**Background**

A ministry of agriculture runs machinery stations for smallholders on wet ground. Each station builds small harvesters, sprayers and carriers on a common base. The ministry is tendering for that base: a rubber-track undercarriage chassis with its drive and steering built in, but without engine, deck or hand levers. It will take 200 a year. Station mechanics will maintain them for ten years with hand tools and parts from general bearing dealers.

**Goals**

- Carry 1,000 kg, engine included, half at the front and half at the rear of the frame.
- Mean ground pressure fully laden: 22 kPa at most.
- Deliver 900 N m at each track's drive wheel.
- At rated input, a working speed of 2 km/h or less, a travelling speed of 7 km/h or more, one speed between them, and reverse at 2.5 km/h or less.
- Turn about one stopped track when laden, and park on a 20 degree slope.
- Ground clearance between the tracks: at least 200 mm.

**Constraints**

- Width up to 1,250 mm and length up to 2,300 mm, for farm bridges and trailers.
- Chassis mass up to 750 kg.
- The stations' engines drive through four section B V-belts (ISO 4183) and give 60 N m at 1,500 rpm at the chassis input. Engine and operator sit at the front.
- Existing hand levers have parking ratchets. Their steering and clutch rods end in 12 mm pins and pull with up to 1,000 N; the gear rods have 6 mm pins.
- Outdoor use in mud and standing water, with no electrical supply.
- Price: 9,500 euros ex works.
- The maker is a farm machinery firm with machining, sheet metal, welding, assembly and painting. It buys from foundries, forges, gear cutters, heat treaters, moulders, spring makers and bearing dealers.

The designer's answer:

**What the ground and the load ask**

I allow 650 kg for the chassis. Laden, the machine weighs 1,650 kg × 9.81 = 16.2 kN. A drive wheel of 8 teeth at 90 mm track pitch has a pitch radius of 115 mm, so 900 N m is a pull of 7.8 kN per track. That is close to half the laden weight, about where a track slips anyway. I check three cases: full pull, a laden machine balanced on a ridge, and a turn about one stopped track.

**1. Track width against length**

At 22 kPa the tracks need 0.74 m² of contact. Tracks 250 mm wide would need 1.47 m of contact and, with the same ends, a machine about 2,250 mm long, with no pressure in hand. I take 350 mm tracks, 780 mm between centres, with 1,272 mm between the first and last road rollers. That gives 16.2 kN / 0.89 m² = 18.2 kPa in a length of 2,050 mm.

**2. Gears instead of hydraulics**

Two hydraulic motors could turn the tracks opposite ways. With pumps, valves and a cooler they would take too much of 9,500 euros, and they waste power when the input is only 9.4 kW. The price decides for a mechanical gearbox.

- First gear is 59/21 × 70/18 × 81/24 = 36.9, or 1.8 km/h. It offers 60 × 36.9 / 2 = 1,107 N m a side before losses.
- Second gear is 16.9 (3.8 km/h), third 7.9 (8.2 km/h) and reverse 34.1 (1.9 km/h).
- The gears are module 3 in carburised 16MnCr5. The hardest-worked pinion has 18 teeth and sees about 290 MPa at its tooth roots.

**3. A pulley that must pass over the track**

The 270 mm pulley begins 202 mm from the machine's middle, and the track begins at 215 mm. The pulley therefore has to run above the track, so the gearbox stands upright with its input 379 mm above the axle. This leaves 86 mm between pulley and track lugs.

The pulley houses a dry clutch. Six springs press four faces with 1,140 N: 4 × 1,140 × 0.35 × 0.064 m = 102 N m, against 60 needed.

**4. Steering with one pull**

An open differential would leave the machine stranded when one track loses grip. Instead, each track has a gear held in three jaws by a spring. One arm draws the gear out: 6 mm frees the track, and 9 mm closes a wet disc brake. The jaws are 36 degrees wide in gaps of 84, so they drop home on the move.

- 1,000 N on a 150 mm arm against a 55 mm yoke, less spring and friction, presses 17 faces with about 2.4 kN. With friction just under 0.1 this gives 175 N m, or 5.1 kN at the track.
- A laden turn needs about 0.6 × 16.2 × 1.27 / 4 / 0.78 = 4.0 kN.
- A 20 degree slope needs 2.8 kN a side.

**5. Keeping the track's pull out of the gearbox case**

The drive wheel stands 390 mm from the middle. Carried by the case alone, its pull would load the sleeve's joint with 7.8 kN × 0.27 m = 2.1 kN m. So each cast axle sleeve is also bolted to a frame bracket 276 mm out, close to its outer bearing.

The half shaft is quenched and tempered 42CrMo4 in two 6209 bearings. Its 38 mm neck sees 78 MPa of bending and 84 MPa of twist, about 165 MPa combined. The outer bearing carries 10.2 kN from the track's pull and about 1.4 kN more from the gear.

**6. Rollers in quantity**

Seven rollers a side stand 212 mm apart, with 180 mm wheels. Five would leave 318 mm of track between supports. Rocking bogies would ride better but add pivots, mass and cost, so the rollers are rigid.

On a ridge each wheel may carry 16.2 / 4 = 4.0 kN. The 25 mm shaft then sees 4.0 kN × 34.5 mm / 1,534 mm³ = 90 MPa. One ductile iron housing serves all fourteen road rollers and both top rollers: 3,200 a year from one pattern.

**7. An idler that takes the forward pull**

With the drive at the front, the tight run passes round the rear idler. It pulls the idler towards the drive with 14 kN and down with 4.6 kN. A fork on a 50.8 mm square bar slides in receiver tube, set by an M20 stud and two nuts. A recoil spring would protect the track from trapped stones; I leave it out for the price.

**8. A frame from stock tube**

Each side beam is 63.5 × 76.2 × 4 mm box section in S355. Balanced on a ridge, it carries 2.45 kN of payload on a 0.79 m arm and about 0.8 kN m from its own running gear, which together give about 127 MPa. Tube keeps the mass down. Two cross members join the sides and take the deck.

**Bought parts and connections**

Tracks, ball and needle bearings, lip seals, lined discs, boots, plungers and fasteners are catalogue goods. There are no cables or hoses; the stations' rods hook into five eyes.

**Making, at 200 a year**

- Frame: tube and bar sawn, plate laser-cut, welded in a jig and painted. No press tools.
- Case, covers, pulley and brake housings: sand-cast grey iron, with draft and 3 mm for machining. Small caps and clutch plates are turned from iron bar.
- Axle sleeves and roller housings: cast ductile iron.
- Wheels, idlers and sprockets: cast 42CrMo4, turned, with treads or teeth induction hardened.
- Shafts: turned from tempered bar, splines hobbed.
- Gears: turned, hobbed and carburised; those that slide into mesh have pointed teeth.
- Forks, arms and brake plates: laser-cut. Shoes: sawn bronze.

**Assembly and service**

1. Weld and paint the frame. Build rollers and idlers on the bench.
2. Bolt the axle sleeves, with their shafts, to the case and side cover.
3. Lay gears, yokes and forks in the open case and close it on two dowels.
4. Stack the brake packs from outside, then fit the input shaft and clutch.
5. Slide the gearbox into its brackets, shim and bolt it, and fit the sprockets.
6. Push in the idlers, bolt on the rollers, work the tracks on with the idlers drawn in, tension them and fill with oil.

With the track off, the brake cover removed and the steering shaft's bearing pulled, the brake discs come out without opening the case.

**Check against the brief**

- Payload 1,000 kg: met by static stress, 127 MPa in the side beams and 64 MPa in the rear cross member with 500 kg at its middle, where S355 yields at 355; weld fatigue to be worked out, shock on rough ground to be tested.
- Ground pressure: met, 18.2 kPa mean on the estimated mass, against 22.
- 900 N m per drive wheel: met by ratio, with 1,107 before losses; gear life to be tested.
- Speeds: met, at 1.8 (limit 2), 3.8 and 8.2 km/h (at least 7), and 1.9 in reverse (limit 2.5).
- Turning and parking: met by calculation, 5.1 kN against 4.0 and 2.8; friction in oil to be tested.
- Clearance: met, 239 mm under the gearbox's lowest bolt boss, against 200.
- Width and length: met, 1,130 mm and 2,050 mm, or 2,060 with the idlers fully out, against 1,250 and 2,300.
- Mass: estimated at 650 kg against 750, to be weighed.
- Belt and rod connections: met, with four section B grooves, and eyes of 12.4 and 6.2 mm for the 12 and 6 mm pins.
- Mud and standing water: lip seals on rollers, idlers and drive shafts; to be tested. Nothing needs electricity.
- Ten years' upkeep: bearings and seals are dealers' sizes. Tracks and lined discs are not, so their supply must be settled and their wear tested.
- Price: not costed; suppliers' quotes and the maker's own work must be summed against 9,500 euros before release. Gears instead of hydraulics, rigid rollers, the shared housing and the plain tension screw serve it.

Weak spots, still open:

- Contact length is 1.63 times the track spacing, so turns scrub the ground.
- The tracks cannot run opposite ways.
- There is neither suspension nor idler recoil. The track maker must confirm that the cords bear a trapped stone, or the slide needs a spring.
- The idler has only 10 mm of outward travel left for track stretch; if the track maker expects more, that travel must grow.
- The cross members' tops differ by 63.5 mm, so a deck needs packers.
- The model has no belt guard, neutral start switch or fuel stop; the buyer must be asked whether the stations will fit them.

design.py (build123d, millimetres) builds the pieces and their assembly, and ends with product, the parts list, where each made piece names the folder of its shop programs. Its other words: bodies: what moves as one, the first standing still; joins: how the copies of a body hold; joints: a tree, each at 0 in the pose drawn; stops: copies that meet at the end of a range; loops: pins that close a linkage; couples: gears, screws, belts and cables; followers: pushed along until they touch; springs: their two ends; order: each copy with the way it comes from, and how far; show: about six seconds of the product at work; slings: cloth or cord fast to two bodies; carries: the load of its use; yearly: how many are made in a year; spec: the ratings, loads, sizes and flows of such a product; tools: tool points with their payload; tolerances: datums, sizes and fits that matter, by piece. Part 1 of 4:

FILE: design.py
"""Rubber-track undercarriage, 1 t class, with a belt-driven steering gearbox.

x runs across, y forward to the gearbox. Round pieces are built about their own z, which lies across the machine;
gearbox pieces keep their distance from the machine's middle as z. Profiles are (diameter, z) from low z to high z;
a third number rounds that corner, or chamfers it if it is negative.
"""

from functools import cache
from math import acos, asin, atan2, cos, degrees, dist, hypot, pi, radians, sin, tan

from build123d import *


def polar(radius, angle, centre=(0, 0)):
    return centre[0] + radius * cos(radians(angle)), centre[1] + radius * sin(radians(angle))


def circle_of(diameter, count, first=0, centre=(0, 0)):
    return [polar(diameter / 2, first + 360 / count * k, centre) for k in range(count)]


PITCH = {6: 1, 8: 1.25, 10: 1.5, 12: 1.75, 16: 2, 20: 2.5}
CLEAR = {6: 6.6, 8: 9, 10: 11, 12: 13.5}
DRAFT, BLEND = 1.2, 2.5
STOCK = 3  # machining allowance on castings
SPOT, SPOT_DEEP = {8: 19.5, 10: 24}, 1.5  # spot faces under the bolts' heads on castings, wide enough for the socket
CHAMFER = 1  # on cut corners of castings; the rims of their milled faces are broken 0.3 to 0.4

# ---- Track: depths count outward from the rail that the wheels run on
GAUGE, TRACK_WIDTH, LINKS, LINK_PITCH = 780, 350, 48, 90
LUG_TIP, SHORT_LUG_TIP, BAND, CORD = 60, 57, 33, 15
LONG_LUG, SHORT_LUG, LUG_LAND, SERRATION, FAN_RIBS = 296, 150, 11, 9, 4
HORN_GAP, HORN_WIDTH, HORN_HEIGHT = 44, 18, 30
TRACK_HALF = [(0, 0), (100, 0), (103, 3), (120, 4), (122, 7), (140, 8), (142, 11), (158, 12), (175, 16), (175, 27), (163, 28), (158, 24), (118, 24),
    (104, BAND), (0, BAND)]

# ---- Running gear
ROAD_WHEEL_D, TOP_WHEEL_D, IDLER_D, SPROCKET_ROOT_D = 180, 150, 210, 200  # the top wheels carry the track's horns clear over their housing
ROLLER_Z = LUG_TIP + ROAD_WHEEL_D / 2
ROLLER_YS = [190 + 212 * k for k in range(7)]
GUIDE_ROLLERS = (0, 2, 4, 6)
TOP_ROLLER = (950, 403)
AXLE = (1725, 405)
SPROCKET_TEETH, SPROCKET_TIP_D, SPROCKET_WIDTH = 8, 244, 28
WHEEL_IN, WHEEL_OUT, WHEEL_WEB, WHEEL_HUB = 50, 98, 71, 84
NUT_HOLE, BORE_RELIEF = 21, (77, 79)  # beyond its grinding relief a wheel's bore steps down to seat the M20 nut, ISO 273 fine
FOOT_Z, FOOT_THICK, FOOT_BOLT, GUIDE_Z, NIPPLE_X, NIPPLE_Z = 52, 13, 57, 54, 43, 20
HUB_BORE, HUB_BEARING, ROLLER_BEARING, IDLER_BEARING = 62, 17, 48, 32  # 6305 bearings, and where their outer faces stand
SEAL_ROOM, COLLAR = 12, 14
BARREL_HALF, IDLER_HALF, WHEEL_BACK = ROLLER_BEARING + SEAL_ROOM, IDLER_BEARING + SEAL_ROOM, ROLLER_BEARING + COLLAR
GUIDE_BAR = (25.4, 19.05)
TENSION = (-10, 70)

# ---- Frame
PLATE, THIN_PLATE, END_PLATE = 12.7, 9.53, 6.35
TUBE, BEAM_HIGH, TUBE_WALL, TUBE_R = 63.5, 76.2, 4, 8
SLIDE_BAR, SLIDE_BORE = 50.8, 52.3  # hitch receiver tube for a 2 in shank, which is sold by its bore and has no seam bead inside
SLIDE_WALL = round((TUBE - SLIDE_BORE) / 2, 1)
WINDOW_PLAY, WINDOW_R = 1.2, 4  # of a plate that slides over box section
RAIL_Z = ROLLER_Z + FOOT_Z
BEAM_Z = RAIL_Z + PLATE
BEAM_TOP = BEAM_Z + BEAM_HIGH
BEAM_Y, BEAM_MITRE, RAIL_Y, RAIL_WIDTH = (180, 1530), 38, (117, 1540), 76
IDLER = (8, BEAM_TOP + TUBE / 2)
SLIDE_TUBE_Y, RISER_Y, REAR_CROSS_Y, FRONT_CROSS_Y = (214, 394), (1190, 1526), 246, 1487
REAR_CROSS, POST = (50.8, TUBE), (50.8, BEAM_HIGH)
FRONT_CROSS_Z = BEAM_TOP + 1.5 * TUBE
POST_HIGH = TOP_ROLLER[1] - FOOT_Z - PLATE - BEAM_TOP
FORK_HALF, FORK_HIGH, FORK_NOSE, FORK_SLOT_R = IDLER_BEARING + COLLAR, 60, 28, 10.2
FORK_BACK = SLIDE_TUBE_Y[0] - TENSION[1] - IDLER[0]
SLIDE_LONG, STUD_IN, STUD_LONG, LUG_Y, LUG_THICK = 225, 26, 230, 490, 19.05
LEG_WIDE, LEG_LONG = 16, 30  # of the tension lugs, down both sides of the beam
BRACKET_X, SHIM, MOUNT_PCD, MOUNT_ANGLES = 276, 0.91, 130, (90, 150, 210, 270)
BRACKET_OUT = BRACKET_X + SHIM + PLATE

# ---- Gear train, about the axle: teeth, modules and shaft places
MODULE, BACKLASH, FACE, SHIFT = 3, 0.2, 13, 15
FIRST, SECOND, THIRD, REVERSE, REVERSE_IDLER, CENTRAL, FINAL = (21, 59), (35, 45), (50, 30), (20, 52), 24, (18, 70), (24, 81)
SPLINE, INPUT_SPLINE, DISC_SPLINE, AXLE_SPLINE = (1.5, 20), (1.5, 22), (1.5, 18), (1.25, 33)  # module, teeth
POINTING, POINTED_TO = 4.6, MODULE  # the 90 degree cutter that points the sliding teeth: its depth, and how far it goes past the pitch circle
STEER_WAY, COUNTER_WAY, INPUT_WAY = 108, 120, 73
STEER = polar(MODULE * sum(FINAL) / 2, STEER_WAY)
COUNTER = polar(MODULE * sum(CENTRAL) / 2, COUNTER_WAY, STEER)
CENTRES = MODULE * sum(FIRST) / 2
INPUT = polar(CENTRES, INPUT_WAY, COUNTER)
TO_IDLER, FROM_COUNTER = (MODULE * (teeth + REVERSE_IDLER) / 2 for teeth in REVERSE)
IDLER_WAY = INPUT_WAY + 180 + degrees(acos((TO_IDLER**2 + CENTRES**2 - FROM_COUNTER**2) / (2 * TO_IDLER * CENTRES)))
REVERSE_AT = polar(TO_IDLER, IDLER_WAY, INPUT)
INNER_GEAR, RING_GEAR, SLEEVE_GEAR, OUTER_GEAR = 13, 28, 43, 58  # where each gear's face begins
STACK_END, WASHER, END_WASHER = OUTER_GEAR + FACE, 4, PLATE
FINAL_Z, FINAL_FACE, AXLE_BEARING, OUTER_BEARING, SLEEVE_END = 64, 40, 112, 318, 352
AXLE_NECK, AXLE_CLIP, AXLE_FLOAT = 38, OUTER_BEARING + 19, 1.5  # the outer 6209 locates the half shaft, the inner one floats
NEEDLES, PIN_RACE, PIN_SEAT = (60.5, 72.5), 24.98, 22.04  # HK 2512 under the reverse idler
RING_SEAT = 50.09

# ---- Steering clutches and brakes
JAWS, JAW_WIDE, JAW_ROOT, JAW_TIP, JAW_D = 3, 36, 16, 23, (55, 75)  # jaws of 36 degrees in gaps of 84 drop home on the move
JAW_LEAD = 180 / JAWS - JAW_WIDE - 0.1  # the jaws lie on the flanks that drive forward
STEER_SHAFT, STEER_BORE, CENTRAL_BORE, CENTRAL_SEAT, JOURNAL_Z, STEER_BEARING = 47.94, 48, 50, 50.07, 140, 157
SHOE, SHOE_Z, SHOE_PLAY, GROOVE_D, NECK_D = (9.525, 26, 12.7), 33.5, 0.2, 56, 60
STEER_GROOVE = [SHOE_Z + way * (SHOE[2] + SHOE_PLAY) / 2 for way in (-1, 1)]
STEER_TRAVEL, STEER_NECK, STEER_FACE, STEER_SHOULDER, STEER_END, SPRING_ROOM, SPRING_SEATS = 9, 45, 67, 101.5, 143, 58.5, (109, 153)
DISCS, LINED_DISC, PLAIN_DISC, PUSH_PLATE, DISC_D, DRUM_BORE, PACK_PLAY = 9, 1.8, 1.21, 6.35, (76, 106), 108, 1.5
EARS, EAR_PCD, EAR_D, EAR_PLAY, EAR_FLOOR = 6, 104, 11, 0.7, 116.5
PACK_Z = STEER_SHOULDER + STEER_TRAVEL
DISC_PITCH = LINED_DISC + PLAIN_DISC
PACK_END = PACK_Z + PUSH_PLATE + (DISCS - 1) * DISC_PITCH + LINED_DISC

# ---- Case
SPLIT, WALL, COVER_THICK, BOSS_Z, BULGE_Z, PAD_Z = 73, 8, 10, 93, 108, 122
TOP_Z, SLOPE, SLOPE_FOOT = 495, 65, (-307, 276)
CASE_OUTSIDE = [(150, -150, 148), (150, 70, 120), (92, 180, 30), (92, 240, 20), (48, 300, 40), (34, 426, 40), (-80, 500, 30), (-208, 500, 6),
    (-315, 271, 6), (-240, 236, 40), (-182, 120, 150), (-152, -150, 140)]
CASE_INSIDE = [(141, -141, 139), (141, 68, 110), (83, 178, 30), (83, 237, 20), (39, 297, 40), (25, 421, 32), (-77, 485, 30), (-194, 485, 10),
    (-293, 271, 8), (-233, 243, 35), (-173, 122, 140), (-144, -141, 132)]
BULGE_R = (143, 80)
SLOPE_ENDS = (-4.5, (TOP_Z - SLOPE_FOOT[1]) / sin(radians(SLOPE)) - CHAMFER)  # the cover's seat ends in two chamfers
SLOPE_CHAMFERS = (SLOPE + 45, SLOPE / 2)
LUG_LONG, CASE_THREAD, CASE_SEAT = 32, 20, SPLIT + COVER_THICK - SPOT_DEEP
INNER_BOLTS = [(-262, 264), (-222, 230), (-178, 140), (-160, 40), (-142, -60), (-257, 350), (-196, 478), (-80, 481), (17, 417), (33, 335), (62, 262)]
OUTER_BOLTS = [(128, 118), (154, 14), (109, -109), (0, -154), (-95, -135)]
DOWELS, DOWEL_SLIP = [(-201, 186), (143, -58)], 10.06
CAP_PCD, INPUT_PCD, BRAKE_PCD, SLEEVE_PCD = 72, 106, 136, 126
CAP_ANGLE, INPUT_ANGLE, BRAKE_ANGLE, SLEEVE_ANGLE = 75, 10, 63, 0
INPUT_HOLE, BRAKE_HOLE, INPUT_D, INPUT_FLAT, PIN_SPOT = 80, 120, 124, 48, 34
DRAIN, OIL_LEVEL, BREATHER = (0, -112), (-178, 200), (-125, -25)
PLUGS = [(DRAIN, PAD_Z), (OIL_LEVEL, BOSS_Z)]
WINDOW_D, GASKET = 50, 0.5

# ---- Controls
RAIL_REACH, RAIL_WAYS, FORK_AT, RAIL_END = 102, (175, 128), 21.5, SPLIT + 11
RAILS = [polar(RAIL_REACH, way, INPUT) for way in RAIL_WAYS]
RAIL_FLOOR, RAIL_HALF = RAIL_END + 0.6, (RAIL_WAYS[0] - RAIL_WAYS[1]) / 2
INTERLOCK_ARM, INTERLOCK_WIDE, INTERLOCK_THICK, INTERLOCK_FLAT, INTERLOCK_R, NOTCH, NOSE_R = 34, 24.2, 4.76, 42, 9, 3.5, 8
INTERLOCK_AT = polar(RAIL_REACH * cos(radians(RAIL_HALF)) + INTERLOCK_ARM, RAIL_WAYS[1] + RAIL_HALF, INPUT)
INTERLOCK_END = INTERLOCK_FLAT + INTERLOCK_R + INTERLOCK_THICK
RAIL_SEATS = [*RAILS, INTERLOCK_AT]
BLADE, FORK_HUB, FORK_LONG, FORK_SLOT, DETENT_Z = 6.35, 44, 32, 12.4, 9.2
COVER_SIZE, COVER_FLANGE, HOOD_TOP, RIB_TOP = (180, 228), 14, 46, 72
COVER_BOLTS = [(-60, 16), (0, 16), (60, 16), (-60, 50), (60, 50)]
HOOD_BOLTS = [(-60, 200), (60, 200)]
TOWER_FOOT, TOWER_EAR = 12, 29.5  # the foot's ears are milled from there outward
COVER_SEAT, HOOD_SEAT, TOWER_SEAT = (skin - SPOT_DEEP for skin in (COVER_FLANGE, HOOD_TOP, TOWER_FOOT))
HOOD_PIPS, WAIST, WAIST_BEVEL = [(-22, 218), (22, 218)], (254, 293), 9
BOOT_TOP, BOOT_COLLAR = 38, 8
LEVER_D, LEVER_N, TOWER_END, TOWER_HIGH, TOWER_BORE, PIVOT_DOWN, TOWER_BOLT = 15.875, 28, 321, 70, 40, 15, 39
RAIL_S = (RAILS[0][0] - SLOPE_FOOT[0]) * cos(radians(SLOPE)) + (RAILS[0][1] - SLOPE_FOOT[1]) * sin(radians(SLOPE))
RAIL_N = (RAILS[0][1] - SLOPE_FOOT[1]) * cos(radians(SLOPE)) - (RAILS[0][0] - SLOPE_FOOT[0]) * sin(radians(SLOPE))
LONG_ARM, SHORT_ARM = TOWER_END - PIVOT_DOWN - RAIL_S, TOP_Z + TOWER_HIGH - PIVOT_DOWN - RAILS[1][1] - 18
FINGER_LONG = round(LEVER_N + GASKET - RAIL_N - 12.5)
LEAN = degrees(asin(SHIFT / LONG_ARM))
YOKE_ARM, YOKE_HUB, YOKE_THICK, YOKE_LEG, YOKE_TOE, ROCK_LONG, ARM_LONG, ARM_DROP = 55, 26, 18, 15, 11, 162, 150, 7
YOKE_SIZES = {"steering": (81, 102), "clutch": (74, 72)}  # gap between the legs, length of the nose
ROCK_X, ROCK_SEAT, ROCK_BORE, ROCK_TAIL, ARM_SEAT = 42, 20, 25, 160, 22
ROCK_SEAL, ROCK_SEAL_D, TAIL_BUSH = 131, 35, 15
CROSS_PINS, YOKE_PIN, YOKE_PIN_SEAT, PIVOT_SEAT = (12, 26, 40), (8, 24), 7.98, 7.985
YOKE_TILT = degrees(asin((ROCK_X - SHOE_Z) / YOKE_ARM))
STEER_SWING = YOKE_TILT + degrees(asin((SHOE_Z + STEER_TRAVEL - ROCK_X) / YOKE_ARM))
RELEASE_X, RELEASE_SEAT, RELEASE, RELEASE_RANGE, POST_Y, POST_HALF = 154, 11, 2.1, (-7, 8.5), 7, 15  # the bearing goes back as the linings wear
CLUTCH_SWING = [degrees(asin(end / YOKE_ARM)) for end in RELEASE_RANGE]
RELEASE_BEARING = RELEASE_X + RELEASE_SEAT

# ---- Clutch pulley: ISO 4183 section B grooves
PULLEY_D, PULLEY_Z, GROOVES, GROOVE_PITCH, GROOVE_EDGE, GROOVE_TOP, GROOVE_ROOT, GROOVE_DEEP = 270, 202, 4, 19, 12, 16.6, 6.2, 15
PULLEY_END = PULLEY_Z + 2 * GROOVE_EDGE + (GROOVES - 1) * GROOVE_PITCH
FRICTION_Z, CLUTCH_DISC, CENTRE_THICK, PRESSURE_THICK, DISC_TEETH = 215, 8, 8, 14, (226, 259)
CENTRE_Z = FRICTION_Z + CLUTCH_DISC
PRESSURE_Z = CENTRE_Z + CENTRE_THICK + CLUTCH_DISC
LEVER_PCD, LEVER_Z, LEVER_TIP, ROD_END, POST_D, POST_SLOT, POST_TOP = 220, 183.5, 31.5, 192, 22, (10, 13.2), 194.5
LEVER_HIGH, ROD_PLAY = 9, 0.5  # set at each lever's screw; it gives the bearing 1.8 of free travel
ROD_PCD, SPRING_PCD, RIM_PCD, HUB_PCD, POCKET = 176, 130, 222, 62, 3
PILOT_Z, CLUTCH_HUB, CLUTCH_FACE = 288, 302, PULLEY_END + 8
PILOT_SEAT = 17  # 6303, clamped against a shoulder that the discs' hubs pass over
RIM_THREAD, RIM_SEAT = 17, CLUTCH_FACE - SPOT_DEEP
CLUTCH_SPRING = dict(wire=3, outer=26, active_coils=5, free_length=50, fitted_length=PULLEY_END - PRESSURE_Z - PRESSURE_THICK + 2 * POCKET)
STEERING_SPRING = dict(wire=4, outer=57, active_coils=3, free_length=74, fitted_length=SPRING_SEATS[1] - SPRING_SEATS[0])

# ---- Flanged housings: where register, flange and nose end
PRESS = 0.02  # interference of a bearing's outer ring, N7
SEAT_6205, SEAT_6207 = 25.012, 35.015  # k6
SLEEVE_REGISTER, SLEEVE_FLANGE, SLEEVE_FOOT, MOUNT_FLANGE, OIL_SEAL = 110, 134, 144, 262, 141.5
BRAKE_REGISTER, DRUM_END, BRAKE_FLANGE, BRAKE_NOSE = 107, 146, 156, 184
INPUT_REGISTER, INPUT_FLANGE, INPUT_BEARING, INPUT_SEAL, INPUT_NOSE = 85, 113, 104, 123, 184
CAP_FLANGE, PULLEY_HUB, AXLE_END = 101, 195, 410

# ---- Turned profiles: (outside, inside)


def both_ends(half):
    return [(d, -z, *edge) for d, z, *edge in half[::-1]] + half


def seat_bore(d, face):
    """A hub's bore, with a circlip groove beyond each bearing's outer face."""
    groove, end = (face + 0.1, face + 2.25), face + SEAL_ROOM
    return both_ends([(d, groove[0]), (HUB_BORE + 3, groove[0]), (HUB_BORE + 3, groove[1]), (d, groove[1]), (d, end - 1), (HUB_BORE + 2, end)])


def hub_seat(face):
    """A shaft from its middle to the outer face of a hub bearing."""
    return [(31, face - HUB_BEARING, -0.5), (25, face - HUB_BEARING, 0.8), (25, face - 1), (24.96, face)]


def blank(diameter, z0, z1, bore, edge=1):
    return [(diameter, z0, -edge), (diameter, z1, -edge)], [(bore, z0, -0.6), (bore, z1, -0.6)]


def tip_d(module, teeth):
    return module * (teeth + 2)


def spline_bore(spline):
    return spline[0] * (spline[1] - 2) + 0.2


def wheel_profile(d):
    return [(d - 10, 47), (d, WHEEL_IN + 2), (d, WHEEL_OUT - 2), (d - 10, 101)], [(60, 47), (60, WHEEL_BACK), (25, WHEEL_BACK, -0.6),
        (25, BORE_RELIEF[0]), (26, BORE_RELIEF[0]), (26, BORE_RELIEF[1], 0.5), (NUT_HOLE, BORE_RELIEF[1]), (NUT_HOLE, WHEEL_HUB, -0.3),
        (60, WHEEL_HUB), (60, 101)]


def sleeve_gear_profile(teeth):
    d, groove = tip_d(MODULE, teeth), (FORK_AT - BLADE / 2 - 0.3, FORK_AT + BLADE / 2 + 0.3)
    outside = [(49.5, SHIFT, -0.5), (49.5, groove[0]), (41, groove[0]), (41, groove[1]), (49.5, groove[1]), (49.5, RING_GEAR - 0.5),
        (RING_SEAT, RING_GEAR), (RING_SEAT, RING_GEAR + FACE), (52, RING_GEAR + FACE), (52, SLEEVE_GEAR), (d, SLEEVE_GEAR, -1.5),
        (d, SLEEVE_GEAR + FACE, -1.5)]
    return outside, [(spline_bore(INPUT_SPLINE), SHIFT, -0.6), (spline_bore(INPUT_SPLINE), SLEEVE_GEAR + FACE, -0.6)]


def fork_clips(fork):
    return fork - BLADE / 2 - SHIFT - 1, fork + FORK_LONG + SHIFT


INTERLOCK_CLIPS = (-INTERLOCK_END - 1.25, INTERLOCK_END + 0.25)


def rail_profile(clips, fork=None):
    cuts = [[(16, z - 1.6), (14, z - 0.6), (14, z + 0.6), (16, z + 1.6)] for z in ([fork + DETENT_Z + k * SHIFT for k in (-1, 0, 1)] if fork else [])]
    cuts += [[(16, z), (15.2, z), (15.2, z + 1.1), (16, z + 1.1)] for z in (clips[0] - 0.1, clips[1])]
    grooves = [(d - 0.04 * (d == 16), z) for cut in sorted(cuts, key=lambda cut: cut[0][1]) for d, z in cut]
    return [(15.96, 0.15 - RAIL_FLOOR, -1), *grooves, (15.96, RAIL_FLOOR - 0.15, -1)], []


V_GROOVES = [(PULLEY_D - 2 * deep, PULLEY_Z + GROOVE_EDGE + k * GROOVE_PITCH + way * wide / 2) for k in range(GROOVES)
    for deep, wide, way in ((0, GROOVE_TOP, -1), (GROOVE_DEEP, GROOVE_ROOT, -1), (GROOVE_DEEP, GROOVE_ROOT, 1), (0, GROOVE_TOP, 1))]
PROFILES = {
    "road wheel": wheel_profile(ROAD_WHEEL_D),
    "top wheel": wheel_profile(TOP_WHEEL_D),
    "roller housing": ([(180, -BARREL_HALF), (180, BARREL_HALF)], seat_bore(HUB_BORE, ROLLER_BEARING)),
    "roller shaft": (both_ends([*hub_seat(ROLLER_BEARING), (24.96, 78, -1), (16.4, 78), (16.4, 83), (20, 83, -1.7), (20, 104, -1.7)]), []),
    "idler": (both_ends([(IDLER_D, 16), (IDLER_D - 10, 21), (100, 21), (100, IDLER_HALF)]), seat_bore(HUB_BORE - PRESS, IDLER_BEARING)),
    "idler axle": (both_ends([*hub_seat(IDLER_BEARING), (24.96, 44, -1), (20, 44), (20, 49), (16.4, 49), (16.4, 54), (20, 54, -1.7), (20, 78, -1.7)]), []),
    "seal collar": blank(35, 0, COLLAR, 25),
    "sprocket": ([(60, AXLE_CLIP, -1), (60, 354), (260, 354), (260, AXLE_END)],
        [(spline_bore(AXLE_SPLINE), AXLE_CLIP, -1.5), (spline_bore(AXLE_SPLINE), AXLE_END, -0.6)]),
    "half shaft": ([(tip_d(*AXLE_SPLINE), FINAL_Z + 2, -2), (tip_d(*AXLE_SPLINE), 96), (AXLE_NECK, 99, 2.5), (AXLE_NECK, AXLE_BEARING + 0.5, 2.5),
        (45, AXLE_BEARING + 0.5, -0.8), (45, AXLE_BEARING + 19, 1), (52, AXLE_BEARING + 19, -1), (52, OUTER_BEARING, -0.5), (45, OUTER_BEARING, 1),
        (45, AXLE_CLIP - 0.5, -0.8), (AXLE_NECK, AXLE_CLIP - 0.5, 2.5), (AXLE_NECK, 351, 2.5), (tip_d(*AXLE_SPLINE), 354),
        (tip_d(*AXLE_SPLINE), AXLE_END - 2, -2)], []),
    "axle sleeve": ([(99.95, SLEEVE_REGISTER, -1), (99.95, PAD_Z), (150, PAD_Z, -1), (150, SLEEVE_FLANGE), (160, MOUNT_FLANGE), (160, BRACKET_X, -1),
        (114, BRACKET_X), (114, SLEEVE_END)], [(85, SLEEVE_REGISTER, -1), (85, AXLE_BEARING + 19 + AXLE_FLOAT), (72, AXLE_BEARING + 19 + AXLE_FLOAT, -0.6),
        (72, OIL_SEAL), (50, OIL_SEAL), (50, OUTER_BEARING - 5), (76, OUTER_BEARING - 5), (76, OUTER_BEARING), (85 - PRESS, OUTER_BEARING),
        (85 - PRESS, AXLE_CLIP), (86.8, AXLE_CLIP), (86.8, AXLE_CLIP + 2.2), (85 - PRESS, AXLE_CLIP + 2.2), (85 - PRESS, SLEEVE_END, -1)]),
    "final gear": ([(tip_d(MODULE, FINAL[1]), FINAL_Z, -1.5), (tip_d(MODULE, FINAL[1]), FINAL_Z + FINAL_FACE, -1.5), (56, FINAL_Z + FINAL_FACE, 2),
        (56, AXLE_BEARING, -1)], [(spline_bore(AXLE_SPLINE), FINAL_Z, -0.6), (spline_bore(AXLE_SPLINE), AXLE_BEARING, -1.5)]),
    "steering shaft": ([(SEAT_6207, -STEER_BEARING - 17, -1), (SEAT_6207, -JOURNAL_Z, 1.5), (STEER_SHAFT, -JOURNAL_Z, -1), (STEER_SHAFT, -JAW_ROOT - 5),
        (CENTRAL_SEAT, -JAW_ROOT), (CENTRAL_SEAT, JAW_ROOT, 0.8), (54, JAW_ROOT), (54, JAW_ROOT + 2.5), (STEER_SHAFT, JAW_ROOT + 2.5, 3),
        (STEER_SHAFT, JOURNAL_Z, -1), (SEAT_6207, JOURNAL_Z, 1.5), (SEAT_6207, STEER_BEARING + 17, -1)], []),
    "central gear": (both_ends([(tip_d(MODULE, CENTRAL[1]), 11.5, -1), (JAW_D[1], 11.5, 1), (JAW_D[1], JAW_TIP, -0.5)]),
        both_ends([(CENTRAL_BORE, JAW_ROOT, -1), (JAW_D[0], JAW_ROOT), (JAW_D[0], JAW_TIP)])),
    "steering gear": ([(JAW_D[1], JAW_ROOT + 1, -0.5), (JAW_D[1], STEER_GROOVE[0]), (GROOVE_D, STEER_GROOVE[0], 1), (GROOVE_D, STEER_GROOVE[1], 1),
        (JAW_D[1], STEER_GROOVE[1]), (JAW_D[1], STEER_NECK), (NECK_D, STEER_NECK, 2), (NECK_D, STEER_FACE, 2), (tip_d(MODULE, FINAL[0]), STEER_FACE, -1.5),
        (tip_d(MODULE, FINAL[0]), STEER_SHOULDER), (MODULE * FINAL[0], STEER_SHOULDER), (MODULE * FINAL[0], STEER_END, -0.5)],
        [(JAW_D[0], JAW_ROOT + 1), (JAW_D[0], JAW_TIP), (STEER_BORE, JAW_TIP, -0.6), (STEER_BORE, SPRING_SEATS[0], -0.6), (SPRING_ROOM, SPRING_SEATS[0]),
        (SPRING_ROOM, STEER_END, -0.6)]),
    "spring seat": ([(47.5, JOURNAL_Z, -1), (47.5, SPRING_SEATS[1]), (57, SPRING_SEATS[1]), (57, STEER_BEARING - 1, -0.5), (45, STEER_BEARING - 1),
        (45, STEER_BEARING)], [(35.2, JOURNAL_Z, -1.8), (35.2, STEER_BEARING, -0.6)]),
    "counter shaft": (both_ends([(tip_d(*SPLINE), STACK_END - 0.3, -2), (SEAT_6205, STACK_END - 0.3), (SEAT_6205, STACK_END + 19, -1)]), []),
    "gear spacer": blank(40, INNER_GEAR + FACE, OUTER_GEAR, 33.2, 0.5),
    "counter pinion": blank(tip_d(MODULE, CENTRAL[0]), -INNER_GEAR, INNER_GEAR, spline_bore(SPLINE)),
    **{f"{name} gear": blank(tip_d(MODULE, pair[1]), 0, FACE, spline_bore(SPLINE), 1.5)
        for name, pair in (("first", FIRST), ("second", SECOND), ("third", THIRD), ("reverse", REVERSE))},
    "first sliding gear": sleeve_gear_profile(FIRST[0]),
    "reverse sliding gear": sleeve_gear_profile(REVERSE[0]),
    "second sliding gear": blank(tip_d(MODULE, SECOND[0]), RING_GEAR, RING_GEAR + FACE, 50, 1.5),
    "third sliding gear": blank(tip_d(MODULE, THIRD[0]), RING_GEAR, RING_GEAR + FACE, 50, 1.5),
    "reverse idler": ([(tip_d(MODULE, REVERSE_IDLER), OUTER_GEAR, -1.5), (tip_d(MODULE, REVERSE_IDLER), STACK_END, -1.5), (42, STACK_END),
        (42, SPLIT - 0.3, -0.5)], [(41, OUTER_GEAR), (41, NEEDLES[0] - 0.1), (32, NEEDLES[0] - 0.1, -0.6), (32, SPLIT - 0.3, -0.6)]),
    "reverse pin": ([(40, OUTER_GEAR - 0.5, -0.5), (40, NEEDLES[0] - 0.4), (PIN_RACE, NEEDLES[0] - 0.4), (PIN_RACE, SPLIT), (PIN_SEAT, SPLIT),
        (PIN_SEAT, BOSS_Z - 0.5, -1)], []),
    "input shaft": ([(SEAT_6205, -STACK_END - 19, -1), (SEAT_6205, -STACK_END), (tip_d(*INPUT_SPLINE), -STACK_END, -2), (tip_d(*INPUT_SPLINE), SPLIT),
        (29, SPLIT + 3.5, 3), (29, 87, 10), (42, 98), (42, INPUT_BEARING, -0.5), (SEAT_6207, INPUT_BEARING, 1), (SEAT_6207, INPUT_BEARING + 17, -0.6),
        (32, INPUT_BEARING + 17, 0.8), (32, INPUT_SEAL + 10), (30, INPUT_SEAL + 14), (30, 213, -0.8), (23, 213, 2.5), (23, DISC_TEETH[0]),
        *[(tip_d(*DISC_SPLINE) - 0.3, z, -2) for z in DISC_TEETH], (23, DISC_TEETH[1]), (23, PILOT_Z), (PILOT_SEAT, PILOT_Z, 0.8), (PILOT_SEAT, CLUTCH_HUB - 4, -0.5),
        (13, CLUTCH_HUB - 4), (13, CLUTCH_HUB), (16, CLUTCH_HUB, -1.4), (16, 327, -1.4)], []),
    "bearing cap": ([(51.9, 90.15, -0.6), (51.9, BOSS_Z), (92, BOSS_Z, -0.5), (92, CAP_FLANGE, -1.5), (52, CAP_FLANGE), (52, 106, -3)],
        [(44, 90.15), (44, 95)]),
    "brake housing": ([(BRAKE_HOLE - 0.1, BRAKE_REGISTER, -1), (BRAKE_HOLE - 0.1, PAD_Z), (150, PAD_Z, -1), (150, DRUM_END, -1)],
        [(100, BRAKE_REGISTER, -0.5), (100, PACK_Z - PACK_PLAY), (DRUM_BORE, PACK_Z - PACK_PLAY), (DRUM_BORE, DRUM_END, -0.6)]),
    "brake cover": ([(DRUM_BORE - 0.06, PACK_END, -0.6), (DRUM_BORE - 0.06, DRUM_END), (150, DRUM_END, -1), (150, BRAKE_FLANGE, -1), (110, BRAKE_FLANGE),
        (110, BRAKE_NOSE)], [(75, PACK_END, -0.6), (75, STEER_BEARING), (72, STEER_BEARING, -1), (72, STEER_BEARING + 17.15), (64, STEER_BEARING + 17.15),
        (64, STEER_BEARING + 19)]),
    "input housing": ([(INPUT_HOLE - 0.05, INPUT_REGISTER, -1), (INPUT_HOLE - 0.05, BOSS_Z), (INPUT_D, BOSS_Z, -1), (INPUT_D, INPUT_FLANGE, -1),
        (84, INPUT_FLANGE), (84, 134, -2), (39.9, 134), (39.9, INPUT_NOSE, -1)], [(72, INPUT_REGISTER, -1), (72, INPUT_BEARING + 17.15),
        (63, INPUT_BEARING + 17.15), (63, INPUT_SEAL - 0.5), (47, INPUT_SEAL - 0.5, -0.6), (47, INPUT_SEAL + 7), (33, INPUT_SEAL + 7), (33, INPUT_NOSE)]),
    "pulley": ([(84, PULLEY_HUB), (84, PULLEY_Z), (PULLEY_D, PULLEY_Z, -1), *V_GROOVES, (PULLEY_D, PULLEY_END, -1)],
        [(62 - PRESS, PULLEY_HUB, -1), (62 - PRESS, PULLEY_HUB + 16), (56, PULLEY_HUB + 16), (56, FRICTION_Z), (204, FRICTION_Z), (204, PULLEY_END, -1)]),
    "centre plate": blank(198, CENTRE_Z, CENTRE_Z + CENTRE_THICK, 90),
    "pressure plate": blank(198, PRESSURE_Z, PRESSURE_Z + PRESSURE_THICK, 90),
    "clutch cover": ([(203.9, PULLEY_END - 3, -0.6), (203.9, PULLEY_END), (PULLEY_D - 2, PULLEY_END, -0.5), (PULLEY_D - 2, CLUTCH_FACE - CHAMFER),
        (PULLEY_D - 12, CLUTCH_FACE - CHAMFER + 5), (PULLEY_D - 12, CLUTCH_HUB)],
        [(40, PULLEY_END - 3), (40, PILOT_Z), (47 - PRESS, PILOT_Z), (47 - PRESS, CLUTCH_HUB, -0.6)]),
    "hub cap": ([(76, CLUTCH_HUB, -0.5), (76, CLUTCH_HUB + 6, -1), (46, CLUTCH_HUB + 6), (46, 333, 12)],
        [(40, CLUTCH_HUB), (40, CLUTCH_HUB + 2), (32, CLUTCH_HUB + 2), (32, 328.5)]),
    "release rod": ([(11.75, ROD_END, -0.8), (11.75, PRESSURE_Z, -0.5), (6.2, PRESSURE_Z), (6.2, PRESSURE_Z + 2), (8, PRESSURE_Z + 2),
        (8, PRESSURE_Z + 12, -0.8)], []),
    "lever post": ([(POST_D, LEVER_Z - 6, -1), (POST_D, POST_TOP, -0.5), (7.7, POST_TOP), (7.7, POST_TOP + 2.3), (10, POST_TOP + 2.3),
        (10, PULLEY_Z + 12, -1)], []),
    "release sleeve": ([(52, -9, -0.5), (52, -4.1), (44, -4.1), (44, 4.1), (52, 4.1), (52, RELEASE_SEAT), (45.015, RELEASE_SEAT),
        (45.015, RELEASE_SEAT + 12, -0.6)], [(40, -9, -0.5), (40, RELEASE_SEAT + 12, -0.5)]),
    "fork hub": ([(27.95, -BLADE / 2, -1), (27.95, BLADE / 2), (FORK_HUB, BLADE / 2, -0.5), (FORK_HUB, FORK_AT - FORK_SLOT / 2),
        (23, FORK_AT - FORK_SLOT / 2), (23, FORK_AT + FORK_SLOT / 2), (FORK_HUB, FORK_AT + FORK_SLOT / 2), (FORK_HUB, FORK_LONG, -0.5)],
        [(16.06, -BLADE / 2, -0.3), (16.06, FORK_LONG, -0.3)]),
    "first rail": rail_profile(fork_clips(-FORK_AT), -FORK_AT),
    "second rail": rail_profile(fork_clips(FORK_AT), FORK_AT),
    "interlock rail": rail_profile(INTERLOCK_CLIPS),
    "long lever": ([(LEVER_D, -LONG_ARM - 12, -1), (LEVER_D, 50), (13, 54), (13, 88, -1.5)], []),
    "short lever": ([(7, -SHORT_ARM - 4.9), (12, -SHORT_ARM - 1.2), (12, -SHORT_ARM + 1.2), (9, -SHORT_ARM + 4.5), (9, -SHORT_ARM + 12),
        (LEVER_D, -SHORT_ARM + 18), (LEVER_D, 46), (13, 50), (13, 76, -1.5)], []),
    "pivot ball": ([(33, -11), (39.6, -2.5, 10), (39.6, 2.5, 10), (33, 11)], [(16, -11, -0.5), (16, 11, -0.5)]),
    "shift finger": ([(12, -FINGER_LONG, -1), (12, -LEVER_D / 2), (10.04, -LEVER_D / 2), (10.04, LEVER_D / 2, -0.8)], []),
    "boot collar": ([(27, BOOT_TOP, -0.5), (27, BOOT_TOP + 3), (19, BOOT_TOP + BOOT_COLLAR)],
        [(LEVER_D - 0.08, BOOT_TOP, -0.6), (LEVER_D - 0.08, BOOT_TOP + BOOT_COLLAR)]),
    "rock shaft": ([(ROCK_SEAT - 0.04, -ROCK_TAIL, -1), (ROCK_SEAT - 0.04, YOKE_SIZES["steering"][1] + 1.5, 1.5),
        (ROCK_BORE - 0.06, YOKE_SIZES["steering"][1] + 1.5, -0.9), (ROCK_BORE - 0.06, ROCK_LONG), (ARM_SEAT - 0.06, ROCK_LONG),
        (ARM_SEAT - 0.06, ROCK_LONG + THIN_PLATE + 5, -1)], []),
    "clutch shaft": ([(ROCK_SEAT - 0.04, -YOKE_SIZES["clutch"][0] / 2 - YOKE_LEG, -1), (ROCK_SEAT - 0.04, YOKE_SIZES["clutch"][1]), (ARM_SEAT - 0.06, YOKE_SIZES["clutch"][1], -0.5),
        (ARM_SEAT - 0.06, 101), (ROCK_BORE + 2, 101, -0.5), (ROCK_BORE + 2, ROCK_LONG, -0.5), (ARM_SEAT - 0.06, ROCK_LONG),
        (ARM_SEAT - 0.06, ROCK_LONG + THIN_PLATE + 5, -1)], []),
}
RIMS = {  # chamfered edges of turned castings, as (diameter, z, the way that the face looks)
    "sleeve end": (104, SLEEVE_END, 1),
    "mount flange": (160, 259.5, -1),
    "sleeve flange": (150, SLEEVE_FLANGE, 1),
    "brake cover": (110, BRAKE_FLANGE + STOCK, 1),
    "clutch hub": (78.5, CLUTCH_HUB, 1),
}


# ---------------------------------------------------------------- outlines


def path(points):
    """The lines and arcs round a closed outline, as (start, middle of the arc or None, end)."""
    points = [p for p, q in zip(points, points[1:] + points[:1]) if dist(p[:2], q[:2]) > 1e-6]
    corners = []
    for a, b, c in zip(points[-1:] + points[:-1], points, points[1:] + points[:1]):
        here, size = Vector(b[:2]), b[2] if len(b) > 2 else 0
        back, on = (Vector(a[:2]) - here).normalized(), (Vector(c[:2]) - here).normalized()
        half = radians(back.get_angle(on)) / 2
        leg = size / tan(half) if size > 0 else -size
        middle = here + (back + on).normalized() * (size / sin(half) - size) if size > 0 else None
        corners.append((here + back * leg, middle, here + on * leg))
    steps = [step for corner, after in zip(corners, corners[1:] + corners[:1]) for step in (corner, (corner[2], None, after[0]))]
    return [step for step in steps if (step[2] - step[0]).length > 1e-6]


def outline(points, plane=Plane.XY):
    with BuildSketch(plane) as sketch:
        with BuildLine():
            for start, middle, end in path(points):
                Line(start, end) if middle is None else ThreePointArc(start, middle, end)
        make_face()
    face = sketch.sketch.face()
    return face if face.normal_at().dot(plane.z_dir) > 0 else -face


def half_section(outside, inside=()):
    """The closed (radius, z) outline between an outside and an inside profile; a short inside is a blind hole."""
    low, high = outside[0][1], outside[-1][1]
    inside = list(inside) or [(0, low), (0, high)]
    if inside[-1][1] < high - 1e-6:
        inside += [(0, inside[-1][1]), (0, high)]
    return [(d / 2, z, *edge) for d, z, *edge in list(outside) + inside[::-1]]


def turn(outside, inside=(), mode=Mode.ADD):
    revolve(outline(half_section(outside, inside), Plane.XZ), Axis.Z, mode=mode)


def ring(outer, inner, z0, z1):
    with BuildPart() as part:
        turn([(outer, z0), (outer, z1)], [(inner, z0), (inner, z1)])
    return part.part


def turned(name):
    with BuildPart() as part:
        turn(*PROFILES[name])
    return part.part


def drill(plane, points, diameter, depth, mode=Mode.SUBTRACT):
    """Holes down from a plane."""
    with Locations(plane):
        with Locations(*points):
            Cylinder(diameter / 2, depth, align=(Align.CENTER, Align.CENTER, Align.MAX), mode=mode)


def tap(plane, points, size, depth):
    """Blind threads, drilled three pitches deeper."""
    drill(plane, points, size, depth)
    drill(plane, points, round(size - PITCH[size] + 0.01, 1), depth + 3 * PITCH[size])


def spot_face(points, size, seat):
    """Flat seats for bolts' heads at the level seat, cut through the cast skin and any fillet beside them."""
    drill(level(seat + SPOT_DEEP + BLEND), points, SPOT[size], SPOT_DEEP + BLEND)


def chamfer_rims(*names):
    for d, z, way in (RIMS[name] for name in names):
        corner = [(d / 2 + out, z + way * up) for out, up in ((-CHAMFER - 0.5, 0.5), (0.5, -CHAMFER - 0.5), (0.5, 0.5))]
        revolve(outline(corner, Plane.XZ), Axis.Z, mode=Mode.SUBTRACT)


def boss(centre, radius, z0, z1):
    """A drafted boss from z0 to z1, either way."""
    with Locations(Plane((*centre, z0), z_dir=(0, 0, z1 - z0))):
        Cone(radius, radius - abs(z1 - z0) * tan(radians(2)), abs(z1 - z0), align=(Align.CENTER, Align.CENTER, Align.MIN))


def blend(part, radius=BLEND, z=None):
    """Rounds the sharp inside corners of a casting, or those at one level."""
    sides = {}
    for face in part.faces():
        for edge in face.edges():
            sides.setdefault(edge, []).append(face)
    corners = []
    for edge, faces in sides.items():
        if len(faces) == 2 and (z is None or all(abs((edge @ u).Z - z) < 0.01 for u in (0, 0.5, 1))):
            a, b = (face.normal_at(edge @ 0.5) for face in faces)
            corners += [edge] * (a.get_angle(b) > 25 and part.is_inside(edge @ 0.5 + (a - b).normalized() * 0.2))
    fillet(corners, radius)


def level(z, up=1):
    return Plane((0, 0, z), x_dir=(1, 0, 0), z_dir=(0, 0, up))


def rectangle(x0, x1, y0, y1, radius=0):
    return [(x0, y0, radius), (x1, y0, radius), (x1, y1, radius), (x0, y1, radius)]


def hull(circles):
    """Corners, with their radii, of a band round circles (x, y, r) that are listed anticlockwise."""
    ways = [atan2(b[1] - a[1], b[0] - a[0]) - asin((b[2] - a[2]) / dist(a[:2], b[:2])) for a, b in zip(circles, circles[1:] + circles[:1])]
    corners = []
    for (x, y, r), come, go in zip(circles, ways[-1:] + ways[:-1], ways):
        bend = (go - come) % (2 * pi)
        count = 1 + int(bend / 2)
        corners += [(*polar(r / cos(bend / count / 2), degrees(come + bend * (k + 0.5) / count) - 90, (x, y)), r) for k in range(count)]
    return corners


def flank(module, teeth, thin, low, high, steps):
    """One involute flank from radius low to high, as (radius, degrees from the tooth's middle)."""
    base = module * teeth / 2 * cos(radians(20))
    involute = lambda r: tan(acos(min(base / r, 1))) - acos(min(base / r, 1))
    half = (pi * module / 2 - thin) / (module * teeth) + involute(module * teeth / 2)
    start = base if low < base - 0.1 else low
    radii = [low] * (low < base - 0.1) + [start + (high - start) * (k / steps) ** 1.5 for k in range(steps + 1)]
    return [(r, degrees(half - involute(r))) for r in radii]


def cut_teeth(module, teeth, z0, z1, thin=BACKLASH):
    """Leaves involute teeth on the blank between z0 and z1, one of them on +x."""
    root, tip = module * (teeth / 2 - 1.25), module * (teeth / 2 + 1)
    side = flank(module, teeth, thin, root, tip + module / 5, 4)
    with BuildSketch(Plane.XY.offset(z0)) as gap:
        with BuildLine():
            for points in ([polar(r, a) for r, a in side], [polar(r, 360 / teeth - a) for r, a in side]):
                if len(points) > 5:
                    Line(*points[:2])
                Spline(*points[-5:])
            RadiusArc(polar(*side[0]), polar(root, 360 / teeth - side[0][1]), -root)
            Line(polar(*side[-1]), polar(side[-1][0], 360 / teeth - side[-1][1]))
        make_face()
    one = Solid.extrude(gap.sketch.face(), (0, 0, z1 - z0))
    with PolarLocations(0, teeth):
        add(one, mode=Mode.SUBTRACT)


def point_teeth(teeth, z, way):
    """Chamfers both flanks of every tooth at the face z, which looks toward way, so that sliding teeth cam each other into mesh."""
    inner, outer = MODULE * teeth / 2 - POINTED_TO, tip_d(MODULE, teeth) / 2 + POINTING
    with BuildSketch(level(z, way)) as stroke:
        with Locations(((inner + outer) / 2, 0)):
            SlotCenterToCenter(outer - inner, 2 * POINTING + 1)
    one = Solid.extrude_taper(stroke.sketch.face().moved(Pos(0, 0, way / 2)), (0, 0, -way * POINTING), 45)
    with PolarLocations(0, teeth, 180 / teeth):
        add(one, mode=Mode.SUBTRACT)


def spline_outline(spline, angle=0, play=0.1, top=None):
    """The broached outline of an involute spline's hub."""
    module, teeth = spline
    side = flank(module, teeth, -play, module * (teeth / 2 - 1), top or module * (teeth / 2 + 1) + 0.15, 2)
    return [polar(r, angle + 360 / teeth * k + way * a) for k in range(teeth) for way in (-1, 1) for r, a in side[::-way]]


def broach(points, z0, z1):
    with BuildSketch(level(z0)) as sketch:
        Polygon(*points, align=None)
    extrude(sketch.sketch, z1 - z0, mode=Mode.SUBTRACT)


def meshing(driver_turn, driver_teeth, teeth, way):
    """The turn of a gear that lies in direction way from its driver and meshes with it."""
    return way + 180 + 180 / teeth + (way - driver_turn) * driver_teeth / teeth


def way_to(a, b):
    return degrees(atan2(b[1] - a[1], b[0] - a[0]))


# Each gear's turn with the counter shaft at 0
INPUT_TURN = meshing(0, FIRST[1], FIRST[0], INPUT_WAY)
SECOND_TURN = meshing(0, SECOND[1], SECOND[0], INPUT_WAY)
THIRD_TURN = meshing(0, THIRD[1], THIRD[0], INPUT_WAY)
IDLER_TURN = meshing(0, REVERSE[1], REVERSE_IDLER, way_to(COUNTER, REVERSE_AT))
REVERSE_TURN = meshing(IDLER_TURN, REVERSE_IDLER, REVERSE[0], IDLER_WAY + 180)
CENTRAL_TURN = meshing(0, CENTRAL[0], CENTRAL[1], COUNTER_WAY + 180)
FINAL_TURN = meshing(CENTRAL_TURN, FINAL[0], FINAL[1], STEER_WAY + 180) % (360 / FINAL[1])
AXLE_TURNS = [FINAL_TURN + teeth * 360 / FINAL[1] for teeth in (8, 36)]


# ---------------------------------------------------------------- track (bought)

WRAP = [(*IDLER, IDLER_D / 2), (ROLLER_YS[0], ROLLER_Z, ROAD_WHEEL_D / 2), (ROLLER_YS[-1], ROLLER_Z, ROAD_WHEEL_D / 2), (*AXLE, SPROCKET_ROOT_D / 2),
    (*TOP_ROLLER, TOP_WHEEL_D / 2)]

def track(sprocket_turn):
    """The endless track as it lies on its wheels, with a pocket on the sprocket's first tooth."""
    cord = outline(hull([(y, z, r + CORD) for y, z, r in WRAP]), Plane.YZ).outer_wire()
    tooth = Vector(0, *polar(SPROCKET_ROOT_D / 2 + CORD, sprocket_turn % 90 - 45, AXLE))
    fine = [k / 2000 for k in range(2000)]
    first = min(fine, key=lambda u: (cord.position_at(u) - tooth).length)
    sense = 1 if cord.tangent_at(first).cross(tooth - Vector(0, *AXLE)).X < 0 else -1

    def station(links):
        u = (first + sense * links / LINKS) % 1
        out = (cord.tangent_at(u) * sense).cross(Vector(1, 0, 0))
        return Plane(cord.position_at(u) - out * CORD, x_dir=(1, 0, 0), z_dir=out)

    def block(*rows):
        """Flat faces between rectangles, each given by its ends across, its length and its depth."""
        loops = [[(x, y, depth) for x, y, _ in rectangle(x0, x1, -long / 2, long / 2)] for x0, x1, long, depth in rows]
        sides = [(a[k - 1], a[k], b[k], b[k - 1]) for a, b in zip(loops, loops[1:]) for k in range(4)]
        return Solid(Shell([Face(Wire.make_polygon(corners)) for corners in (loops[0][::-1], *sides, loops[-1])]))

    def lug(*rows):
        """Serrated across its tip, with ribs that fan out down its ends."""
        (_, foot, foot_long, foot_depth), (_, tip, _, tip_depth) = rows[-2:]
        with BuildPart() as part:
            add(block(*rows))
            notch = outline([(-2, tip_depth + 0.5), (2, tip_depth + 0.5), (0, tip_depth - 1.5)], Plane.XZ)
            with GridLocations(SERRATION, 1, int(2 * tip / SERRATION), 1):
                add(Solid.extrude(notch.moved(Pos(0, LUG_LAND)), (0, -2 * LUG_LAND, 0)), mode=Mode.SUBTRACT)
            for way in (1, -1):
                for share in ((k + 1) / FAN_RIBS - 0.5 for k in range(FAN_RIBS - 1)):
                    low, high = Vector(way * (foot + 1), foot_long * share, foot_depth - 1), Vector(way * (tip - 1), LUG_LAND * share, tip_depth + 1)
                    vee = outline([(way * 2, -1.1), (way * 2, 1.1), (-way * 1.8, 0)]).moved(Pos(low))
                    add(Solid.extrude(vee, high - low), mode=Mode.SUBTRACT)
        return part.part

    half = TRACK_WIDTH / 2 - 0.5
    long_lug = lug((-half, half, 50, 19), (-half + 1, half - 1, 50, 26), (-half + 9, half - 9, 28, 38), (-LONG_LUG / 2, LONG_LUG / 2, LUG_LAND, LUG_TIP))
    short_lug = lug((-103, 103, 44, 24), (-101, 101, 42, 34), (-90, 90, 24, 42), (-SHORT_LUG / 2, SHORT_LUG / 2, LUG_LAND, SHORT_LUG_TIP))
    near, far = HORN_GAP / 2, HORN_GAP / 2 + HORN_WIDTH
    horns = [block((way * near, way * far, 30, 4), (way * (near + 4), way * (far - 4), 14, -HORN_HEIGHT)) for way in (1, -1)]
    pocket = block((-18, 18, 58, -6), (-17, 17, 36, 25))
    with BuildPart() as recess:  # between two lugs, with a raised cross on its floor
        add(block((-16, 16, 42, BAND - 4.5), (-23, 23, 44, BAND + 3)))
        with Locations(*[Pos(0, 0, BAND - 4.5) * Rot(0, 0, way * 53) for way in (1, -1)]):
            Box(48, 1.6, 3.6, mode=Mode.SUBTRACT)
    start = station(0)
    section = outline(TRACK_HALF[1:-1] + [(-x, depth) for x, depth in TRACK_HALF[-2:0:-1]], Plane(start.origin, x_dir=(1, 0, 0), z_dir=-start.y_dir))
    with BuildPart() as belt:
        sweep(section, cord, is_frenet=False, binormal=None)
        add([station(k + 0.5).location * piece for k in range(LINKS) for piece in (short_lug if k % 2 else long_lug, *horns)])
        add([station(k).location * piece for k in range(LINKS) for piece in (pocket, recess.part)], mode=Mode.SUBTRACT)
    return belt.part


def make_left_track():
    return track(AXLE_TURNS[0])


def make_right_track():
    return track(AXLE_TURNS[1])


# ---------------------------------------------------------------- frame


def tube(wide, high, long, wall=TUBE_WALL):
    """Box section along z from 0."""
    with BuildPart() as part:
        with BuildSketch():
            RectangleRounded(wide, high, TUBE_R)
            RectangleRounded(wide - 2 * wall, high - 2 * wall, TUBE_R - wall, mode=Mode.SUBTRACT)
        extrude(amount=long)
    return part.part


def make_side_beam():
    with BuildPart() as beam:
        with Locations((0, 0, -BEAM_HIGH)):
            add(tube(TUBE, BEAM_HIGH, BEAM_Y[1] - BEAM_Y[0] + BEAM_HIGH))
        split(bisect_by=Plane.XY.rotated((-BEAM_MITRE, 0, 0)))  # clears the idler
    return beam.part


def make_riser():
    return tube(TUBE, TUBE, RISER_Y[1] - RISER_Y[0])


def make_slide_tube():
    return tube(TUBE, TUBE, SLIDE_TUBE_Y[1] - SLIDE_TUBE_Y[0], SLIDE_WALL)


def make_rear_cross_member():
    return tube(*REAR_CROSS, GAUGE - TUBE)


def make_front_cross_member():
    return tube(TUBE, TUBE, GAUGE + TUBE)


def make_top_post():
    return tube(*POST, POST_HIGH)


RAIL_HOLES = [(0, y + way * FOOT_BOLT) for y in ROLLER_YS for way in (-1, 1)]
FOOT_HOLES = [(0, -FOOT_BOLT), (0, FOOT_BOLT)]


def make_roller_rail():
    with BuildPart() as rail:
        extrude(outline(rectangle(-RAIL_WIDTH / 2, RAIL_WIDTH / 2, *RAIL_Y, 8)), PLATE)
        drill(level(PLATE), RAIL_HOLES, 12, PLATE)
    return rail.part


def make_post_plate():
    with BuildPart() as plate:
        extrude(outline(rectangle(-RAIL_WIDTH / 2, RAIL_WIDTH / 2, -FOOT_BOLT - 20, FOOT_BOLT + 20, 8)), PLATE)
        drill(level(PLATE), FOOT_HOLES, 12, PLATE)
    return plate.part


def make_tension_lug():
    """Straddles the side beam; its welded legs lead the idler's thrust into the beam's side walls"""
    half = (TUBE + WINDOW_PLAY) / 2
    side = [(half, 0, WINDOW_R), (half, -LEG_LONG), (half + LEG_WIDE, -LEG_LONG, 6), (half + LEG_WIDE, 0), (30, 62, 20)]
    with BuildPart() as lug:
        extrude(outline(side + [(-x, *rest) for x, *rest in side[::-1]]), LUG_THICK)
        drill(level(LUG_THICK), [(0, TUBE / 2)], 22, LUG_THICK)
    return lug.part


SLEEVE_MOUNT = [polar(MOUNT_PCD / 2, a) for a in MOUNT_ANGLES]
JAW = [(40, -47, 5), (-47, -47, 46), (-47, 47, 46), (40, 47, 5)]


def make_mount_shim():
    """Its thickness is picked to fill the gap that welding leaves between bracket and sleeve"""
    with BuildPart() as shim:
        extrude(outline([(-80, -80, 79), (40, -80, 12), *JAW, (40, 80, 12), (-80, 80, 79)]), SHIM)
        drill(level(SHIM), SLEEVE_MOUNT, CLEAR[12], SHIM)
    return shim.part


def make_axle_bracket():
    """Slid onto the front cross member and clamped to its front and top for welding; the axle sleeve slides into its jaw. Origin on the axle"""
    y, z, half = FRONT_CROSS_Y - AXLE[0], FRONT_CROSS_Z - AXLE[1], TUBE / 2
    with BuildPart() as bracket:
        extrude(outline([(y - 48, z - 48, 16), (y + 48, z - 48), (-30, -84, 60), (40, -84, 12), *JAW, (40, 84, 12), (-30, 84, 60), (y + 48, z + 48),
            (y - 48, z + 48, 16)]), PLATE)
        extrude(outline(rectangle(y - half - WINDOW_PLAY, y + half, z - half - WINDOW_PLAY, z + half, WINDOW_R)), PLATE, mode=Mode.SUBTRACT)
        drill(level(PLATE), SLEEVE_MOUNT, CLEAR[12], PLATE)
    return bracket.part


def make_gusset():
    with BuildPart() as gusset:
        extrude(outline([(0, 0, -10), (66, 0), (66, 12), (12, 100), (0, 100)]), THIN_PLATE)
    return gusset.part


def make_end_plate():
    """Closes the front cross member and ties it down to the riser. Origin on the member's axis, x forward"""
    with BuildPart() as plate:
        extrude(outline([(28, 28, 6), (-28, 28, 6), (-150, -40), (-150, -86, 6), (28, -86, 6)]), END_PLATE)
    return plate.part


GUIDE_HOLES = [ROLLER_YS[k] - ROLLER_YS[0] for k in GUIDE_ROLLERS]
GUIDE_NOSE, GUIDE_RAMP = 30, 40


def make_guide_bar():
    """Runs between the track's horns, with ramped ends."""
    with BuildPart() as bar:
        rise, end = GUIDE_BAR[1] / 2 * tan(radians(GUIDE_RAMP)), GUIDE_HOLES[-1] + GUIDE_NOSE
        extrude(outline([(rise - GUIDE_NOSE, -GUIDE_BAR[1]), (end - rise, -GUIDE_BAR[1]), (end + rise, 0), (-rise - GUIDE_NOSE, 0)], Plane.YZ),
            GUIDE_BAR[0] / 2, both=True)
        drill(level(0), [(0, y) for y in GUIDE_HOLES], CLEAR[10], GUIDE_BAR[1])
    return bar.part


def make_idler_cheek():
    """The track's pull keeps the axle at the end of the slot. Origin on the axle, x forward."""
    half, slot = FORK_HIGH / 2, FORK_SLOT_R
    with BuildPart() as cheek:
        extrude(outline([(FORK_BACK, -half), (FORK_BACK, half), (-FORK_NOSE, half, 14), (-FORK_NOSE, slot, -2), (slot, slot, slot),
            (slot, -slot, slot), (-FORK_NOSE, -slot, -2), (-FORK_NOSE, -half, 14)]), THIN_PLATE)
    return cheek.part


def make_idler_bridge():
    with BuildPart() as bridge:
        extrude(outline(rectangle(-FORK_HALF, FORK_HALF, -FORK_HIGH / 2, FORK_HIGH / 2)), PLATE)
    return bridge.part


def make_slide_bar():
    with BuildPart() as bar:
        with BuildSketch():
            RectangleRounded(SLIDE_BAR, SLIDE_BAR, 3)
        extrude(amount=SLIDE_LONG)
        tap(level(SLIDE_LONG), [(0, 0)], 20, STUD_IN + 4)
    return bar.part


# ---------------------------------------------------------------- wheels


def rib(points, count, first, thick, z):
    """Drafted radial ribs that stand on level z; points are (radius, height)."""
    slope = tan(radians(3))
    rows = [outline([(-thick / 2, z), (thick / 2, z), (thick / 2 - abs(top - z) * slope, top), (-thick / 2 + abs(top - z) * slope, top)],
        Plane.YZ.offset(r)).outer_wire() for r, top in points]
    with PolarLocations(0, count, first):
        add(Solid.make_loft(rows, ruled=True))


@cache
def wheel_casting(d):
    web, rim = WHEEL_WEB, d - 16
    with BuildPart() as casting:
        turn([(50, WHEEL_BACK - 2), (51, web - 3.5, 4), (rim - 1, web - 3.5, 5), (rim + 1, WHEEL_IN, 2), (d + 4, WHEEL_IN),
            (d + 5.2, web), (d + 4, WHEEL_OUT), (rim + 1, WHEEL_OUT, 2), (rim - 1, web + 3.5, 5), (51, web + 3.5, 5), (50, WHEEL_HUB + 2)])
        rib([(22, WHEEL_HUB - 2), (rim / 2 + 3, WHEEL_HUB + 4)], 4, 45, 8, web)
        blend(casting.part)
    return casting.part


def wheel(d):
    with BuildPart() as part:
        add(wheel_casting(d))
        turn(*wheel_profile(d), mode=Mode.INTERSECT)
    return part.part


def make_road_wheel():
    return wheel(ROAD_WHEEL_D)


def make_top_wheel():
    return wheel(TOP_WHEEL_D)


NIPPLE_PAD = Plane.YZ.shift_origin((0, 0, NIPPLE_Z)).offset(NIPPLE_X)  # the nipple points along the beam, beside the foot's bolt


def roller_housing_casting():
    """A barrel hung from a foot, with pads for the guide bar and the grease nipple; y points to the foot"""
    under, toe, end = FOOT_Z - FOOT_THICK - 2, FOOT_BOLT + 14, BARREL_HALF + 2
    with BuildPart() as casting:
        turn([(79, -end), (81.6, 0), (79, end)], [(55, -end), (52, 0), (55, end)])
        extrude(outline([(-28, 27), (28, 27), (28, under, 4), (toe, under, 3), (toe, FOOT_Z + 2.5), (-toe, FOOT_Z + 2.5), (-toe, under, 3),
            (-28, under, 4)]), 30, both=True, taper=DRAFT)
        extrude(outline(rectangle(-12, 12, -GUIDE_Z - 2.5, -34, 3)), 12, both=True, taper=DRAFT)
        extrude(outline(rectangle(33, NIPPLE_X, -9, 9, 3)), NIPPLE_Z + 9, both=True, taper=DRAFT)
    return casting.part


def make_roller_housing():
    foot, under, pad = Plane.ZX.offset(FOOT_Z), Plane.XZ.offset(FOOT_THICK - FOOT_Z), Plane.XZ.offset(GUIDE_Z)
    with BuildPart() as housing:
        add(roller_housing_casting())
        turn(*PROFILES["roller housing"], mode=Mode.INTERSECT)
        split(bisect_by=foot, keep=Keep.BOTTOM)
        split(bisect_by=pad, keep=Keep.BOTTOM)
        drill(foot, FOOT_HOLES, CLEAR[12], FOOT_THICK + 1)
        drill(under.offset(5), [(y, x) for x, y in FOOT_HOLES], 26, 5)
        tap(pad, [(0, 0)], 10, 15)
        drill(NIPPLE_PAD.offset(1), [(0, 0)], 6, 16)
    return housing.part


def make_roller_shaft():
    return turned("roller shaft")
